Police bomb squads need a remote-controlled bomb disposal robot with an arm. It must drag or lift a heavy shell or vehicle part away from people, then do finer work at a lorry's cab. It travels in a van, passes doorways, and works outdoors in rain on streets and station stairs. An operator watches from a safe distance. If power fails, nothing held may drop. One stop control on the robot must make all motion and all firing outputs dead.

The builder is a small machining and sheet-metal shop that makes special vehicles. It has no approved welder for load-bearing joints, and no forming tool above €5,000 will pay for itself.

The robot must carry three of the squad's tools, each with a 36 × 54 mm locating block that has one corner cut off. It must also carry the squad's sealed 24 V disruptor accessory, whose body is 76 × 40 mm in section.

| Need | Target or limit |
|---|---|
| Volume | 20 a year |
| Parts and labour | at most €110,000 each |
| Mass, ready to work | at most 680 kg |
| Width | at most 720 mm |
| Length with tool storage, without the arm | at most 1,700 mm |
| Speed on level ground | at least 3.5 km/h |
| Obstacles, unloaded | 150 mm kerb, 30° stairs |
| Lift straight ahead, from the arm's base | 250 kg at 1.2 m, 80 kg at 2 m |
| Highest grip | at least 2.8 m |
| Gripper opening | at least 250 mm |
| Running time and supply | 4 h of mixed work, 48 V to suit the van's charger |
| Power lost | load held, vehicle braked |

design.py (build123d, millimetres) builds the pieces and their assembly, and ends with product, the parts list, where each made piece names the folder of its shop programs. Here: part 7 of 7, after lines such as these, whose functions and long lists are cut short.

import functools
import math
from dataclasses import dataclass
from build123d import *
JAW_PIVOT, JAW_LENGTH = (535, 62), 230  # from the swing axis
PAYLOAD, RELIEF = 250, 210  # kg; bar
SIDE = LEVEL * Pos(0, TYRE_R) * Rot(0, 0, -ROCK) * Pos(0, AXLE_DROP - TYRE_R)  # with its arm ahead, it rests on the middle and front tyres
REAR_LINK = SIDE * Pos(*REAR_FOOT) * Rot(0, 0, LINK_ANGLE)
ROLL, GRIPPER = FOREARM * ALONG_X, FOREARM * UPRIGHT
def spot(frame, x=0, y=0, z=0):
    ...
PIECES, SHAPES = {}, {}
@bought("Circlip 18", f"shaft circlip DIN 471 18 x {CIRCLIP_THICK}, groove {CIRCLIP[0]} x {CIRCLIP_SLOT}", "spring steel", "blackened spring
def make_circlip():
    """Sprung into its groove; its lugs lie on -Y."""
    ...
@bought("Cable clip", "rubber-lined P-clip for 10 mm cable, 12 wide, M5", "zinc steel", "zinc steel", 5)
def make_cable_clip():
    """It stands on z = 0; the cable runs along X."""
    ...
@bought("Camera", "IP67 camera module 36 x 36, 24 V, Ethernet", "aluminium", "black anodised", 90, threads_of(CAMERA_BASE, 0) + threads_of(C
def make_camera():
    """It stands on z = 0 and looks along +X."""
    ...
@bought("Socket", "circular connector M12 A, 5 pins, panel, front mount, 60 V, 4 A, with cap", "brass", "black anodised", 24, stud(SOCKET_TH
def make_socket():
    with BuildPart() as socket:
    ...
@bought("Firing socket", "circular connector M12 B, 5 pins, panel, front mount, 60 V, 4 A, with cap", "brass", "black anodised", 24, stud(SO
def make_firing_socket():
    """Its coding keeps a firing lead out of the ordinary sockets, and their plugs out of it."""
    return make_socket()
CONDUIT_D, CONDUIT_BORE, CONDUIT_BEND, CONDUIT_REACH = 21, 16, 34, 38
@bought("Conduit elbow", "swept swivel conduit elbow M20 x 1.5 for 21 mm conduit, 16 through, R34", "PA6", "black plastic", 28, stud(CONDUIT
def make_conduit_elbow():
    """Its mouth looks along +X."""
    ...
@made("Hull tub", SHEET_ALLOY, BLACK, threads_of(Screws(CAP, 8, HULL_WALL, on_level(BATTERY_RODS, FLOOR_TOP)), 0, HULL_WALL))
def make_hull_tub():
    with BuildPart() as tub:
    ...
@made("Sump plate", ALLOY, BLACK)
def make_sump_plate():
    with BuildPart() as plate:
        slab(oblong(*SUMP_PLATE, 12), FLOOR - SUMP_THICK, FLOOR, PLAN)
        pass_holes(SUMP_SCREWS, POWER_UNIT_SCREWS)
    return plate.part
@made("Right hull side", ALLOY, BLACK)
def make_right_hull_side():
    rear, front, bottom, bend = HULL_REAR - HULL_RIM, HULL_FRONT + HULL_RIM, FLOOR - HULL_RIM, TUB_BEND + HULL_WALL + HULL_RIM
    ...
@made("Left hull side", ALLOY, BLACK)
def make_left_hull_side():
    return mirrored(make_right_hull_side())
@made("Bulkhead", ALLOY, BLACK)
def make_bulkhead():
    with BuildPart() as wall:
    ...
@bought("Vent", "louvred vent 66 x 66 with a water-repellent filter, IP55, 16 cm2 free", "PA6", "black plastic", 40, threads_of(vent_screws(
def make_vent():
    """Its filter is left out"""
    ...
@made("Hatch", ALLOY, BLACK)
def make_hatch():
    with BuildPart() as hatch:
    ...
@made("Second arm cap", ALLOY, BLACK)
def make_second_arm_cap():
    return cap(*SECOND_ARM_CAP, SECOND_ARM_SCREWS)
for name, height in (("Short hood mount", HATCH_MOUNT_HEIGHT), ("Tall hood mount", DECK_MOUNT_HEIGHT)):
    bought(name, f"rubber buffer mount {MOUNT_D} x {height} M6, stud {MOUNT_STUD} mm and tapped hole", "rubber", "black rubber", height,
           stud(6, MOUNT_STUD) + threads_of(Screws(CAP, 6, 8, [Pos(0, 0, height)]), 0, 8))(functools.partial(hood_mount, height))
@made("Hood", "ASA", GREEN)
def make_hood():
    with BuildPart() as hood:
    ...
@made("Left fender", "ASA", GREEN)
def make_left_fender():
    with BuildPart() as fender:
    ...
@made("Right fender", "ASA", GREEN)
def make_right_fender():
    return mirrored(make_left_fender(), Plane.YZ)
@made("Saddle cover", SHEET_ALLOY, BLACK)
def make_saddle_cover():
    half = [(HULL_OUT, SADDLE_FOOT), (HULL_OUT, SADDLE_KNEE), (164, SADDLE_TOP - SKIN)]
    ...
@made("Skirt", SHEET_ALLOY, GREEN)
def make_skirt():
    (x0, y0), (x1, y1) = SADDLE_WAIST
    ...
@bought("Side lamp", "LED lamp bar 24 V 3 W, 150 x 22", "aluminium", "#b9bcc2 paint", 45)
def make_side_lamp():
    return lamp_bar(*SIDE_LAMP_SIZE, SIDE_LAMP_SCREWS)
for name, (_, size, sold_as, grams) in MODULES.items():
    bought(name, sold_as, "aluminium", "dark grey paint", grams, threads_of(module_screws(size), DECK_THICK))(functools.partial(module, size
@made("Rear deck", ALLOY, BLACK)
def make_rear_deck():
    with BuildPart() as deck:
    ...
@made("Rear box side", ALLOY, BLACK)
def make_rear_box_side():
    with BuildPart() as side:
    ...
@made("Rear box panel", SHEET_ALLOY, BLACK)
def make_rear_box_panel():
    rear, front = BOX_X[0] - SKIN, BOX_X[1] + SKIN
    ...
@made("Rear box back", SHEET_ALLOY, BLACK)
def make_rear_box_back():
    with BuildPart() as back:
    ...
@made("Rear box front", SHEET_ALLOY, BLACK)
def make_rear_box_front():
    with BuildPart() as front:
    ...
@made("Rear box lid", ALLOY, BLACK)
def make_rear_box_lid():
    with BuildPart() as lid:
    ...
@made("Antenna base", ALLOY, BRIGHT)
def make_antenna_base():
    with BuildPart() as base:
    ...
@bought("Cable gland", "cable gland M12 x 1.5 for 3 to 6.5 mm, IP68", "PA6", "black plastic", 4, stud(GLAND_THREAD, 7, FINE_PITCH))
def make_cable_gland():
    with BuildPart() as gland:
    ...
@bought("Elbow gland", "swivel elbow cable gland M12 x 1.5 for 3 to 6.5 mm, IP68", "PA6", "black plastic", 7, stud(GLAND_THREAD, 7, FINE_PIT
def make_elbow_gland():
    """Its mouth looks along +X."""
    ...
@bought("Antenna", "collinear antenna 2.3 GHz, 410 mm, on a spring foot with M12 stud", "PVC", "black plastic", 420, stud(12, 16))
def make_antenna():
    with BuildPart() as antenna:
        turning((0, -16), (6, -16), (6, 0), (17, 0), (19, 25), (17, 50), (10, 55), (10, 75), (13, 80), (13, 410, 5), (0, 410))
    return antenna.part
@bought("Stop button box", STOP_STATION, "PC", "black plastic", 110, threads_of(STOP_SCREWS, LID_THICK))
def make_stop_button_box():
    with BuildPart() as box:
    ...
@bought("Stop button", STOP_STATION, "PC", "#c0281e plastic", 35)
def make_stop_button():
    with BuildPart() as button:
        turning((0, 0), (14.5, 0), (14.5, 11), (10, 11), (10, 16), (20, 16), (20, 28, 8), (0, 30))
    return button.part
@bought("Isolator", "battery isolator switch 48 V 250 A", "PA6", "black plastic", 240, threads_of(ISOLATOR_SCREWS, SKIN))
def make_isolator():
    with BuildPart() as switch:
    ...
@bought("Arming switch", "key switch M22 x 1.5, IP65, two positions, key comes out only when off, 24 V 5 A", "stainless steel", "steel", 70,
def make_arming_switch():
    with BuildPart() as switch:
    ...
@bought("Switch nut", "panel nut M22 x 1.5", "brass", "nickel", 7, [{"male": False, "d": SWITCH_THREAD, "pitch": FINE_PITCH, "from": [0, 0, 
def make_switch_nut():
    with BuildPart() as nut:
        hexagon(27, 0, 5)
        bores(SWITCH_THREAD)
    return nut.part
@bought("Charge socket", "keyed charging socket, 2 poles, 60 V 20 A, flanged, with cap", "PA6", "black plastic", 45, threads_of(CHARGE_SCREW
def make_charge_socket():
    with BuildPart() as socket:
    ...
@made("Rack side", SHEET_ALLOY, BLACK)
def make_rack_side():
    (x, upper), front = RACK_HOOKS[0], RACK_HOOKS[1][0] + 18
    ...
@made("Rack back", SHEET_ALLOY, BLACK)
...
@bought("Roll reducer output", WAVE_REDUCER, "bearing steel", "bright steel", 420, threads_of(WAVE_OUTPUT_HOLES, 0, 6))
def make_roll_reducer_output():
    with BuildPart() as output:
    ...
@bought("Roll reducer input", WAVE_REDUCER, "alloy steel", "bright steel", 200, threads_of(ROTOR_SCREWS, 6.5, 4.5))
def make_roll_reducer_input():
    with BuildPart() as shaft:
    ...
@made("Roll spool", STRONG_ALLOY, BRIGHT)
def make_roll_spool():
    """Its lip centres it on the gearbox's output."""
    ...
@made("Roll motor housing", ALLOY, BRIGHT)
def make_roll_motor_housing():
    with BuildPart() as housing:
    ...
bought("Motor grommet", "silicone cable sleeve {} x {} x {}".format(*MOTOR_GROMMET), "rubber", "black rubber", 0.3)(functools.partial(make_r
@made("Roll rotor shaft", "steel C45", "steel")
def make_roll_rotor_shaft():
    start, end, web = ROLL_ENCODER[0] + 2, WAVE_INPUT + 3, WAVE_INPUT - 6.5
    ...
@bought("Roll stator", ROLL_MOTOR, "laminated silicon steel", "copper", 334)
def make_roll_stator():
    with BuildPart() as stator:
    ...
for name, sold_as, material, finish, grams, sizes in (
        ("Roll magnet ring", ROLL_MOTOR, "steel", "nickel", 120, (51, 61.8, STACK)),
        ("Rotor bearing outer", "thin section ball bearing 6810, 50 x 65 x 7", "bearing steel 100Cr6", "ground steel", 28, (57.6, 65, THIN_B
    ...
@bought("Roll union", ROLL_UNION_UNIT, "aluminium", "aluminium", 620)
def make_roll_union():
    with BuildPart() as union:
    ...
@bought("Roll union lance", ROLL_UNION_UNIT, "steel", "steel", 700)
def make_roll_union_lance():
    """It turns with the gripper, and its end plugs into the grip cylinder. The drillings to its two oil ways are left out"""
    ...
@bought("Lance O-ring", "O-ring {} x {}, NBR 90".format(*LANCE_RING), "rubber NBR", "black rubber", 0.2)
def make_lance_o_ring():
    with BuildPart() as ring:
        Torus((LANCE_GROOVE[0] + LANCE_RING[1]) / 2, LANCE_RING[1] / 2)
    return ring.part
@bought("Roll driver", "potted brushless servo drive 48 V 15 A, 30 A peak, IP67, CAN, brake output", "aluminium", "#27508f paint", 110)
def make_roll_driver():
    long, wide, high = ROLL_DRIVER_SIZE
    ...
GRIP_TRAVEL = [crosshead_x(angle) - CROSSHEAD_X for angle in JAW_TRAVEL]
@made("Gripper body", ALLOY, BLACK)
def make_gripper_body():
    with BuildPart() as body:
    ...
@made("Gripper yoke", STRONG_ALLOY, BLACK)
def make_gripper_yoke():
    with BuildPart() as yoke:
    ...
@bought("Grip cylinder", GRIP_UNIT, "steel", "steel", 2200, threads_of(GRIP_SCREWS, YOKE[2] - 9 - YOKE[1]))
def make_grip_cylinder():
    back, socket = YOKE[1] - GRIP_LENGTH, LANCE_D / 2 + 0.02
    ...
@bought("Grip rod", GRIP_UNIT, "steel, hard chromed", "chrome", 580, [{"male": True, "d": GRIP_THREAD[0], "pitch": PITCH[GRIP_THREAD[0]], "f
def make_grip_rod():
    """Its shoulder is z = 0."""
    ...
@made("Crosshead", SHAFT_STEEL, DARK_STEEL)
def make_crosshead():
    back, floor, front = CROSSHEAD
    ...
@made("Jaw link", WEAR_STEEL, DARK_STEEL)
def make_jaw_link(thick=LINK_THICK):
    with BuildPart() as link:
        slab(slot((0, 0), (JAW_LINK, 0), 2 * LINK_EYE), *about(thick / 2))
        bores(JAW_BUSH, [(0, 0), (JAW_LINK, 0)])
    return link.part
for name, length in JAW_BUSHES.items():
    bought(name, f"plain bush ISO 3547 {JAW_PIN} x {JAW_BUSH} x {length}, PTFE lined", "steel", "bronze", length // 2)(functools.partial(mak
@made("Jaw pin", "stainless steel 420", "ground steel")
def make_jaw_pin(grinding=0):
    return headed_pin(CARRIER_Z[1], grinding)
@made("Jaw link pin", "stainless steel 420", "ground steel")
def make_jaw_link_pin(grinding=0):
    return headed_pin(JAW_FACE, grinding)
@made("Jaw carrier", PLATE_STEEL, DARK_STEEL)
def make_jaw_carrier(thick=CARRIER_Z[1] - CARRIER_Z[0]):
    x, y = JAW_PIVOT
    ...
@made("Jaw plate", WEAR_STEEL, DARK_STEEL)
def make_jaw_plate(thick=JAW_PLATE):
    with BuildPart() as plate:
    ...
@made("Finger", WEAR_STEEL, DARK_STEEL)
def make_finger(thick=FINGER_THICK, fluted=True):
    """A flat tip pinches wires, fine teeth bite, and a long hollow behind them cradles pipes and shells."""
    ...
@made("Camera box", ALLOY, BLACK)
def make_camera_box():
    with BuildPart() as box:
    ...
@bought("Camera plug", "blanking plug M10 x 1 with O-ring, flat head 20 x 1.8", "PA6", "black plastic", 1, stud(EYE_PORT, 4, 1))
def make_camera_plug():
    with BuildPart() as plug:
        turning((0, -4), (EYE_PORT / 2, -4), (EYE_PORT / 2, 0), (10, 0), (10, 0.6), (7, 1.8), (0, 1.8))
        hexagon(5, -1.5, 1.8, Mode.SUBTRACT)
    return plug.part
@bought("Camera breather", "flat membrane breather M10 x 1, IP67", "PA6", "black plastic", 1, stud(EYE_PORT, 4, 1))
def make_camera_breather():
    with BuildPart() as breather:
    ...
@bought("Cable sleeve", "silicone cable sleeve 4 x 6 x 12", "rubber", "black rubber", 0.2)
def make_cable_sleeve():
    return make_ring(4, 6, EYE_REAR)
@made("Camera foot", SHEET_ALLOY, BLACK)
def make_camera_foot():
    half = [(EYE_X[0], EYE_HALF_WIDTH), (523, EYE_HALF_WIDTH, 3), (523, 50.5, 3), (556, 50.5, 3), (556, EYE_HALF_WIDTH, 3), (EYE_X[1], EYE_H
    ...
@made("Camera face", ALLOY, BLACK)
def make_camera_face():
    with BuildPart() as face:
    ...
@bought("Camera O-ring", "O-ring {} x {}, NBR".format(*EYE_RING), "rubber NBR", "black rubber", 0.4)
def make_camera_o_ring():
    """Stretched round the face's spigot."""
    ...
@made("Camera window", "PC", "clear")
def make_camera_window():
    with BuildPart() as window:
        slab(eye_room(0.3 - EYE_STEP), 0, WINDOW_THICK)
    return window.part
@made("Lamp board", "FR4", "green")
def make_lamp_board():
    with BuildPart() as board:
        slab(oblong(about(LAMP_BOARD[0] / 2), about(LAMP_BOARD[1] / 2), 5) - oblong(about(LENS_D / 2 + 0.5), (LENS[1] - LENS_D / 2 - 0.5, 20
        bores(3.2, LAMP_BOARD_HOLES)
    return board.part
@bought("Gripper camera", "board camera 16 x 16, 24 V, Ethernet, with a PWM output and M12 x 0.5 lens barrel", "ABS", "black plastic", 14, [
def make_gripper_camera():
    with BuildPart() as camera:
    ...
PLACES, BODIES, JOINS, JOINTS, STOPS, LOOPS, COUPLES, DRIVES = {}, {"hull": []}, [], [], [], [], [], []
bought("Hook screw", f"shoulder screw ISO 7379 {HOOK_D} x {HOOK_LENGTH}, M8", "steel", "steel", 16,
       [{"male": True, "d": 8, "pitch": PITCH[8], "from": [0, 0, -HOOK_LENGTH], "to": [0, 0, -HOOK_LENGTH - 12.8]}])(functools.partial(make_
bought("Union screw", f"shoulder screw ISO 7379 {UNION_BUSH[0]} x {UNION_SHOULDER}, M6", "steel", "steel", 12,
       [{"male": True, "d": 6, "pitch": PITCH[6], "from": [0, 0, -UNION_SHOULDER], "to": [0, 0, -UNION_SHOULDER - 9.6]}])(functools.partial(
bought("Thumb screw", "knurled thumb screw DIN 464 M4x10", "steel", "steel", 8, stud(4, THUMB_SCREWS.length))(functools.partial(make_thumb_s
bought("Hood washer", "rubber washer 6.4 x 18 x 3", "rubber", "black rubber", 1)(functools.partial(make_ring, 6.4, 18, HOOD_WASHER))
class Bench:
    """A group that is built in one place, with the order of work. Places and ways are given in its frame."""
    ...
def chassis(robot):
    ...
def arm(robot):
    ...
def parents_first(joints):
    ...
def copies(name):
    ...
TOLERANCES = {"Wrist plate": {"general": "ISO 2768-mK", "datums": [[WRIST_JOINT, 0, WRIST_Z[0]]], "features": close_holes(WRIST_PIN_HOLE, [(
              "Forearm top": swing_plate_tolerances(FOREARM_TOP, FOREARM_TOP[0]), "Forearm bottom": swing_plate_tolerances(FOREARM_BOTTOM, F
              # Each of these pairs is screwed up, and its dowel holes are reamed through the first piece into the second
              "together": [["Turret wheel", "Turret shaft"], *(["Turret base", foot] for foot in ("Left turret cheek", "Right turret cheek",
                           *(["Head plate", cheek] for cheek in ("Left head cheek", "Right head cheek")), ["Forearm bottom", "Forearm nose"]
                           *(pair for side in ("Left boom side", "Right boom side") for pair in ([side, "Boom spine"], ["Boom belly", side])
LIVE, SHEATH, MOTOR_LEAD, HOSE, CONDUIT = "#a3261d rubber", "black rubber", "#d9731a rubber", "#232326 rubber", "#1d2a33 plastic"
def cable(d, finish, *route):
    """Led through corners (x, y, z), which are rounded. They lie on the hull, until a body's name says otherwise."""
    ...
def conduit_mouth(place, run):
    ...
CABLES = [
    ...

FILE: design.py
    cable(CONDUIT_D, CONDUIT, "knuckle", *conduit_mouth(KNUCKLE_CONDUITS[0], 70), (100, -305, 208), "wrist", (140, 10, 223), "forearm", *conduit_mouth(FOREARM_CONDUITS[0], 82)[::-1]),
]

if __name__ == "__main__":
    robot = Bench("robot", "hull", SIDE)
    tyres = chassis(robot)
    arm(robot)
    tool = spot(GRIPPER, JAW_PIVOT[0] + 120)
    assembly = Compound(children=[
        *copies("Circlip 18"),  # Circlip 18
        *copies("Cable clip"),  # Cable clip
        *copies("Camera"),  # Camera
        *copies("Socket"),  # Socket
        *copies("Firing socket"),  # Firing socket
        *copies("Conduit elbow"),  # Conduit elbow
        *copies("Hull tub"),  # Hull tub
        *copies("Sump plate"),  # Sump plate
        *copies("Right hull side"),  # Right hull side
        *copies("Left hull side"),  # Left hull side
        *copies("Bulkhead"),  # Bulkhead
        *copies("Vent"),  # Vent
        *copies("Hatch"),  # Hatch
        *copies("Second arm cap"),  # Second arm cap
        *copies("Short hood mount"),  # Short hood mount
        *copies("Tall hood mount"),  # Tall hood mount
        *copies("Hood"),  # Hood
        *copies("Left fender"),  # Left fender
        *copies("Right fender"),  # Right fender
        *copies("Saddle cover"),  # Saddle cover
        *copies("Skirt"),  # Skirt
        *copies("Side lamp"),  # Side lamp
        *copies("Computer"),  # Computer
        *copies("Radio"),  # Radio
        *copies("Converter"),  # Converter
        *copies("Contactor"),  # Contactor
        *copies("Rear deck"),  # Rear deck
        *copies("Rear box side"),  # Rear box side
        *copies("Rear box panel"),  # Rear box panel
        *copies("Rear box back"),  # Rear box back
        *copies("Rear box front"),  # Rear box front
        *copies("Rear box lid"),  # Rear box lid
        *copies("Antenna base"),  # Antenna base
        *copies("Cable gland"),  # Cable gland
        *copies("Elbow gland"),  # Elbow gland
        *copies("Antenna"),  # Antenna
        *copies("Stop button box"),  # Stop button box
        *copies("Stop button"),  # Stop button
        *copies("Isolator"),  # Isolator
        *copies("Arming switch"),  # Arming switch
        *copies("Switch nut"),  # Switch nut
        *copies("Charge socket"),  # Charge socket
        *copies("Rack side"),  # Rack side
        *copies("Rack back"),  # Rack back
        *copies("Rack top"),  # Rack top
        *copies("Pocket base"),  # Pocket base
        *copies("Tool pocket"),  # Tool pocket
        *copies("Pocket magnet"),  # Pocket magnet
        *copies("Rack handle"),  # Rack handle
        *copies("Rack latch"),  # Rack latch
        *copies("Latch catch"),  # Latch catch
        *copies("Axle housing"),  # Axle housing
        *copies("Axle bearing cup"),  # Axle bearing cup
        *copies("Axle bearing cone"),  # Axle bearing cone
        *copies("Axle seal"),  # Axle seal
        *copies("Rear axle"),  # Rear axle
        *copies("Middle axle"),  # Middle axle
        *copies("Front axle"),  # Front axle
        *copies("Bearing spacer"),  # Bearing spacer
        *copies("Wheel washer"),  # Wheel washer
        *copies("Sprocket washer"),  # Sprocket washer
        *copies("Sprocket spacer"),  # Sprocket spacer
        *copies("Sprocket"),  # Sprocket
        *copies("Chain"),  # Chain
        *copies("Chain tensioner"),  # Chain tensioner
        *copies("Track pulley"),  # Track pulley
        *copies("Track"),  # Track
        *copies("Rim"),  # Rim
        *copies("Tyre"),  # Tyre
        *copies("Track shoe"),  # Track shoe
        *copies("Jack block"),  # Jack block
        *copies("Guide plate"),  # Guide plate
        *copies("Travel reducer"),  # Travel reducer
        *copies("Reducer shim"),  # Reducer shim
        *copies("Travel reducer output"),  # Travel reducer output
        *copies("Travel motor"),  # Travel motor
        *copies("Travel rotor"),  # Travel rotor
        *copies("Travel brake"),  # Travel brake
        *copies("Travel encoder"),  # Travel encoder
        *copies("Amplifier"),  # Amplifier
        *copies("Power unit"),  # Power unit
        *copies("Oil filler"),  # Oil filler
        *copies("Main fuse"),  # Main fuse
        *copies("Battery"),  # Battery
        *copies("Battery clamp"),  # Battery clamp
        *copies("Battery tray"),  # Battery tray
        *copies("Battery frame"),  # Battery frame
        *copies("Battery foam"),  # Battery foam
        *copies("Battery pad"),  # Battery pad
        *copies("Turret deck"),  # Turret deck
        *copies("Slewing ring outer"),  # Slewing ring outer
        *copies("Slewing ring inner"),  # Slewing ring inner
        *copies("Turret shaft"),  # Turret shaft
        *copies("Turret wheel"),  # Turret wheel
        *copies("Turret pinion"),  # Turret pinion
        *copies("Pinion journal"),  # Pinion journal
        *copies("Needle bearing"),  # Needle bearing
        *copies("Turret bridge"),  # Turret bridge
        *copies("Bridge post"),  # Bridge post
        *copies("Turret reducer"),  # Turret reducer
        *copies("Turret reducer output"),  # Turret reducer output
        *copies("Turret motor"),  # Turret motor
        *copies("Turret rotor"),  # Turret rotor
        *copies("Turret brake"),  # Turret brake
        *copies("Turret encoder"),  # Turret encoder
        *copies("Turret union"),  # Turret union
        *copies("Union bush"),  # Union bush
        *copies("Turret union stem"),  # Turret union stem
        *copies("Turret base"),  # Turret base
        *copies("Cable bush"),  # Cable bush
        *copies("Right turret cheek"),  # Right turret cheek
        *copies("Left turret cheek"),  # Left turret cheek
        *copies("Cylinder lug"),  # Cylinder lug
        *copies("Pin cap"),  # Pin cap
        *copies("Turret pin"),  # Turret pin
        *copies("Bush"),  # Bush
        *copies("Elbow bush"),  # Elbow bush
        *copies("Shoulder bush"),  # Shoulder bush
        *copies("Eye bush"),  # Eye bush
        *copies("Large eye bush"),  # Large eye bush
        *copies("Fork bush"),  # Fork bush
        *copies("Lift barrel"),  # Lift barrel
        *copies("Lift rod"),  # Lift rod
        *copies("Shoulder barrel"),  # Shoulder barrel
        *copies("Shoulder rod"),  # Shoulder rod
        *copies("Elbow barrel"),  # Elbow barrel
        *copies("Elbow rod"),  # Elbow rod
        *copies("Manifold"),  # Manifold
        *copies("Valve"),  # Valve
        *copies("Hose fitting"),  # Hose fitting
        *copies("Small hose fitting"),  # Small hose fitting
        *copies("Hose elbow"),  # Hose elbow
        *copies("Tall hose elbow"),  # Tall hose elbow
        *copies("Small hose elbow"),  # Small hose elbow
        *copies("Gallery plug"),  # Gallery plug
        *copies("Port plug"),  # Port plug
        *copies("Valve driver board"),  # Valve driver board
        *copies("Driver box"),  # Driver box
        *copies("Driver gasket"),  # Driver gasket
        *copies("Junction box"),  # Junction box
        *copies("Firing module"),  # Firing module
        *copies("Board spacer"),  # Board spacer
        *copies("Right rear link"),  # Right rear link
        *copies("Left rear link"),  # Left rear link
        *copies("Right front link"),  # Right front link
        *copies("Left front link"),  # Left front link
        *copies("Right rear guard"),  # Right rear guard
        *copies("Left rear guard"),  # Left rear guard
        *copies("Front guard"),  # Front guard
        *copies("Rear link web"),  # Rear link web
        *copies("Front link web"),  # Front link web
        *copies("Link cover"),  # Link cover
        *copies("Work lamp"),  # Work lamp
        *copies("Link pin"),  # Link pin
        *copies("Right head cheek"),  # Right head cheek
        *copies("Left head cheek"),  # Left head cheek
        *copies("Right shoulder lever"),  # Right shoulder lever
        *copies("Left shoulder lever"),  # Left shoulder lever
        *copies("Head plate"),  # Head plate
        *copies("Head cowl"),  # Head cowl
        *copies("Shoulder pin"),  # Shoulder pin
        *copies("Rod pin"),  # Rod pin
        *copies("Mast plate"),  # Mast plate
        *copies("Post sleeve"),  # Post sleeve
        *copies("Post"),  # Post
        *copies("Dome plate"),  # Dome plate
        *copies("Dome camera"),  # Dome camera
        *copies("Pan actuator"),  # Pan actuator
        *copies("Pan output"),  # Pan output
        *copies("Camera drum"),  # Camera drum
        *copies("Drum lid"),  # Drum lid
        *copies("Tilt drive"),  # Tilt drive
        *copies("Zoom camera"),  # Zoom camera
        *copies("Right boom side"),  # Right boom side
        *copies("Left boom side"),  # Left boom side
        *copies("Boom spine"),  # Boom spine
        *copies("Hose comb"),  # Hose comb
        *copies("Boom cover"),  # Boom cover
        *copies("Boom belly"),  # Boom belly
        *copies("Belly dowel"),  # Belly dowel
        *copies("Right boom panel"),  # Right boom panel
        *copies("Left boom panel"),  # Left boom panel
        *copies("Boom pin"),  # Boom pin
        *copies("Elbow disc"),  # Elbow disc
        *copies("Accessory rail"),  # Accessory rail
        *copies("Rail post"),  # Rail post
        *copies("Accessory clamp"),  # Accessory clamp
        *copies("Accessory body"),  # Accessory body
        *copies("Accessory tube"),  # Accessory tube
        *copies("Elbow lever"),  # Elbow lever
        *copies("Right knuckle side"),  # Right knuckle side
        *copies("Left knuckle side"),  # Left knuckle side
        *copies("Knuckle web"),  # Knuckle web
        *copies("Knuckle roof"),  # Knuckle roof
        *copies("Roof lid"),  # Roof lid
        *copies("Knuckle band"),  # Knuckle band
        *copies("Right knuckle panel"),  # Right knuckle panel
        *copies("Left knuckle panel"),  # Left knuckle panel
        *copies("Pitch cap"),  # Pitch cap
        *copies("Pitch actuator"),  # Pitch actuator
        *copies("Pitch shaft"),  # Pitch shaft
        *copies("Right pitch brake"),  # Right pitch brake
        *copies("Left pitch brake"),  # Left pitch brake
        *copies("Swing actuator"),  # Swing actuator
        *copies("Swing shaft"),  # Swing shaft
        *copies("Upper swing brake"),  # Upper swing brake
        *copies("Lower swing brake"),  # Lower swing brake
        *copies("Wrist plate"),  # Wrist plate
        *copies("Forearm top"),  # Forearm top
        *copies("Forearm bottom"),  # Forearm bottom
        *copies("Forearm wall"),  # Forearm wall
        *copies("Right forearm side"),  # Right forearm side
        *copies("Left forearm side"),  # Left forearm side
        *copies("Right forearm panel"),  # Right forearm panel
        *copies("Left forearm panel"),  # Left forearm panel
        *copies("Swing cap"),  # Swing cap
        *copies("Forearm nose"),  # Forearm nose
        *copies("Nose cover"),  # Nose cover
        *copies("Roll bearing cup"),  # Roll bearing cup
        *copies("Roll bearing cone"),  # Roll bearing cone
        *copies("Roll seal"),  # Roll seal
        *copies("Spindle nut"),  # Spindle nut
        *copies("Roll spindle"),  # Roll spindle
        *copies("Roll reducer"),  # Roll reducer
        *copies("Roll reducer output"),  # Roll reducer output
        *copies("Roll reducer input"),  # Roll reducer input
        *copies("Roll spool"),  # Roll spool
        *copies("Roll motor housing"),  # Roll motor housing
        *copies("Motor grommet"),  # Motor grommet
        *copies("Roll rotor shaft"),  # Roll rotor shaft
        *copies("Roll stator"),  # Roll stator
        *copies("Roll magnet ring"),  # Roll magnet ring
        *copies("Rotor bearing outer"),  # Rotor bearing outer
        *copies("Rotor bearing inner"),  # Rotor bearing inner
        *copies("Roll brake"),  # Roll brake
        *copies("Roll brake hub"),  # Roll brake hub
        *copies("Roll encoder"),  # Roll encoder
        *copies("Roll encoder ring"),  # Roll encoder ring
        *copies("Roll union"),  # Roll union
        *copies("Roll union lance"),  # Roll union lance
        *copies("Lance O-ring"),  # Lance O-ring
        *copies("Roll driver"),  # Roll driver
        *copies("Gripper body"),  # Gripper body
        *copies("Gripper yoke"),  # Gripper yoke
        *copies("Grip cylinder"),  # Grip cylinder
        *copies("Grip rod"),  # Grip rod
        *copies("Crosshead"),  # Crosshead
        *copies("Jaw link"),  # Jaw link
        *copies("Jaw link bush"),  # Jaw link bush
        *copies("Jaw bush"),  # Jaw bush
        *copies("Jaw pin"),  # Jaw pin
        *copies("Jaw link pin"),  # Jaw link pin
        *copies("Jaw carrier"),  # Jaw carrier
        *copies("Jaw plate"),  # Jaw plate
        *copies("Finger"),  # Finger
        *copies("Camera box"),  # Camera box
        *copies("Camera plug"),  # Camera plug
        *copies("Camera breather"),  # Camera breather
        *copies("Cable sleeve"),  # Cable sleeve
        *copies("Camera foot"),  # Camera foot
        *copies("Camera face"),  # Camera face
        *copies("Camera O-ring"),  # Camera O-ring
        *copies("Camera window"),  # Camera window
        *copies("Lamp board"),  # Lamp board
        *copies("Gripper camera"),  # Gripper camera
        *copies("Hook screw"),  # Hook screw
        *copies("Union screw"),  # Union screw
        *copies("Thumb screw"),  # Thumb screw
        *copies("Hood washer"),  # Hood washer
        *copies("Cap screw M5x12"),  # Cap screw M5x12
        *copies("Lock nut M8"),  # Lock nut M8
        *copies("Threaded rod M8"),  # Threaded rod M8
        *copies("Countersunk screw M6x20"),  # Countersunk screw M6x20
        *copies("Countersunk screw M5x16"),  # Countersunk screw M5x16
        *copies("Countersunk screw M8x25"),  # Countersunk screw M8x25
        *copies("Key 10x8x100"),  # Key 10x8x100
        *copies("Key 10x8x25"),  # Key 10x8x25
        *copies("Key 12x8x56"),  # Key 12x8x56
        *copies("Key 10x8x56"),  # Key 10x8x56
        *copies("Cap screw M8x25"),  # Cap screw M8x25
        *copies("Hexagon bolt M12x30"),  # Hexagon bolt M12x30
        *copies("Countersunk screw M6x25"),  # Countersunk screw M6x25
        *copies("Button screw M6x10"),  # Button screw M6x10
        *copies("Countersunk screw M5x20"),  # Countersunk screw M5x20
        *copies("Button screw M8x25"),  # Button screw M8x25
        *copies("Cap screw M10x40"),  # Cap screw M10x40
        *copies("Dowel pin 10x24"),  # Dowel pin 10x24
        *copies("Cap screw M8x50"),  # Cap screw M8x50
        *copies("Button screw M5x12"),  # Button screw M5x12
        *copies("Key 10x8x36"),  # Key 10x8x36
        *copies("Cap screw M8x40"),  # Cap screw M8x40
        *copies("Cap screw M10x100"),  # Cap screw M10x100
        *copies("Button screw M4x12"),  # Button screw M4x12
        *copies("Cap screw M4x16"),  # Cap screw M4x16
        *copies("Button screw M4x10"),  # Button screw M4x10
        *copies("Button screw M4x8"),  # Button screw M4x8
        *copies("Cap screw M4x8"),  # Cap screw M4x8
        *copies("Cap screw M4x10"),  # Cap screw M4x10
        *copies("Cap screw M5x10"),  # Cap screw M5x10
        *copies("Cap screw M5x20"),  # Cap screw M5x20
        *copies("Cap screw M6x40"),  # Cap screw M6x40
        *copies("Button screw M6x20"),  # Button screw M6x20
        *copies("Countersunk screw M8x20"),  # Countersunk screw M8x20
        *copies("Button screw M6x12"),  # Button screw M6x12
        *copies("Button screw M4x20"),  # Button screw M4x20
        *copies("Button screw M4x16"),  # Button screw M4x16
        *copies("Cap screw M6x30"),  # Cap screw M6x30
        *copies("Dowel pin 16x30"),  # Dowel pin 16x30
        *copies("Button screw M8x16"),  # Button screw M8x16
        *copies("Set screw M12x40"),  # Set screw M12x40
        *copies("Hexagon bolt M8x80"),  # Hexagon bolt M8x80
        *copies("Hexagon bolt M16x35"),  # Hexagon bolt M16x35
        *copies("Cap screw M10x30"),  # Cap screw M10x30
        *copies("Cap screw M10x45"),  # Cap screw M10x45

        *copies("Cap screw M5x25"),  # Cap screw M5x25
        *copies("Cap screw M4x20"),  # Cap screw M4x20
        *copies("Countersunk screw M6x55"),  # Countersunk screw M6x55
        *copies("Cap screw M3x12"),  # Cap screw M3x12
        *copies("Countersunk screw M8x40"),  # Countersunk screw M8x40
        *copies("Button screw M5x8"),  # Button screw M5x8
        *copies("Cap screw M5x30"),  # Cap screw M5x30
        *copies("Countersunk screw M4x12"),  # Countersunk screw M4x12
        *copies("Countersunk screw M10x35"),  # Countersunk screw M10x35
        *copies("Dowel pin 8x20"),  # Dowel pin 8x20
        *copies("Button screw M5x25"),  # Button screw M5x25
        *copies("Button screw M6x30"),  # Button screw M6x30
        *copies("Button screw M5x16"),  # Button screw M5x16
        *copies("Set screw M6x12"),  # Set screw M6x12
        *copies("Countersunk screw M5x35"),  # Countersunk screw M5x35
        *copies("Countersunk screw M10x40"),  # Countersunk screw M10x40
        *copies("Countersunk screw M12x35"),  # Countersunk screw M12x35
        *copies("Button screw M3x6"),  # Button screw M3x6
        *copies("Cap screw M3x10"),  # Cap screw M3x10
        *copies("Cap screw M4x12"),  # Cap screw M4x12
        *copies("Cap screw M4x50"),  # Cap screw M4x50
        *copies("Cap screw M4x25"),  # Cap screw M4x25
        *copies("Set screw M5x8"),  # Set screw M5x8
        *copies("Dowel pin 10x16"),  # Dowel pin 10x16
        *copies("Countersunk screw M4x16"),  # Countersunk screw M4x16
        *copies("Dowel pin 8x45"),  # Dowel pin 8x45
        *copies("Countersunk screw M6x12"),  # Countersunk screw M6x12
        *copies("Button screw M6x25"),  # Button screw M6x25
        *copies("Countersunk screw M4x20"),  # Countersunk screw M4x20
        *copies("Button screw M4x25"),  # Button screw M4x25
        *copies("Button screw M8x20"),  # Button screw M8x20
        *copies("Cap screw M8x35"),  # Cap screw M8x35
        *copies("Button screw M3x8"),  # Button screw M3x8
        *copies("Countersunk screw M3x10"),  # Countersunk screw M3x10
        *copies("Dowel pin 12x16"),  # Dowel pin 12x16
        *copies("Countersunk screw M8x50"),  # Countersunk screw M8x50
        *copies("Cap screw M6x60"),  # Cap screw M6x60
        *copies("Threaded rod M10"),  # Threaded rod M10
        *copies("Cap screw M6x16"),  # Cap screw M6x16
        *copies("Cap screw M10x20"),  # Cap screw M10x20
    ])

    product = {
        "name": "Bomb disposal robot", "yearly": 20, "pieces": PIECES, "bodies": BODIES, "joins": JOINS,
        "joints": parents_first(JOINTS), "stops": STOPS, "loops": LOOPS, "couples": COUPLES, "drives": DRIVES,
        "rolls": {"along": [1, 0, 0], "wheels": tyres},
        "tools": [{"on": "Finger-1", "at": tool, "payload_kg": PAYLOAD}],  # straight ahead, to 1.25 m from the middle axle; 95 kg at 2 m; elsewhere by the load chart
        "tolerances": TOLERANCES,
        "cables": CABLES,
        "order": robot.steps,
        "show": [{"move": {"roll": 400, "camera pan": 40, "grip": round(GRIP_TRAVEL[1], 2)}, "seconds": 1.2},
                 {"move": {"turret": -20, "double joint": -25, "shoulder": -18, "elbow": 8, "pitch": -8, "camera pan": 0, "camera tilt": -30}, "seconds": 1.4},
                 {"move": {"grip": round(GRIP_TRAVEL[0], 2)}, "seconds": 0.6},
                 {"move": {"double joint": 5, "shoulder": 10, "elbow": -15, "pitch": 55, "roll": 400, "camera tilt": 10}, "seconds": 1.4},
                 {"move": {"turret": 25, "swing": 45, "gripper roll": 180}, "seconds": 1.4}],
        "spec": {"grams": 600000, "volts": 48, "run_hours": 4,
                 "loads": [{"on": "Finger-1", "newtons": round(9.81 * PAYLOAD), "way": [0, 0, -1], "at": tool}, {"in": "Manifold-1", "bar": RELIEF}],
                 "flows": [{"of": "oil", "bar": RELIEF, "bore": 3, **{word: spot(REAR_LINK * LINK_MANIFOLD * ports[0], 0, 0, -8.5) for word, ports in (("in", FEED_PORTS), ("out", ONWARD_PORTS))}}]},
    }
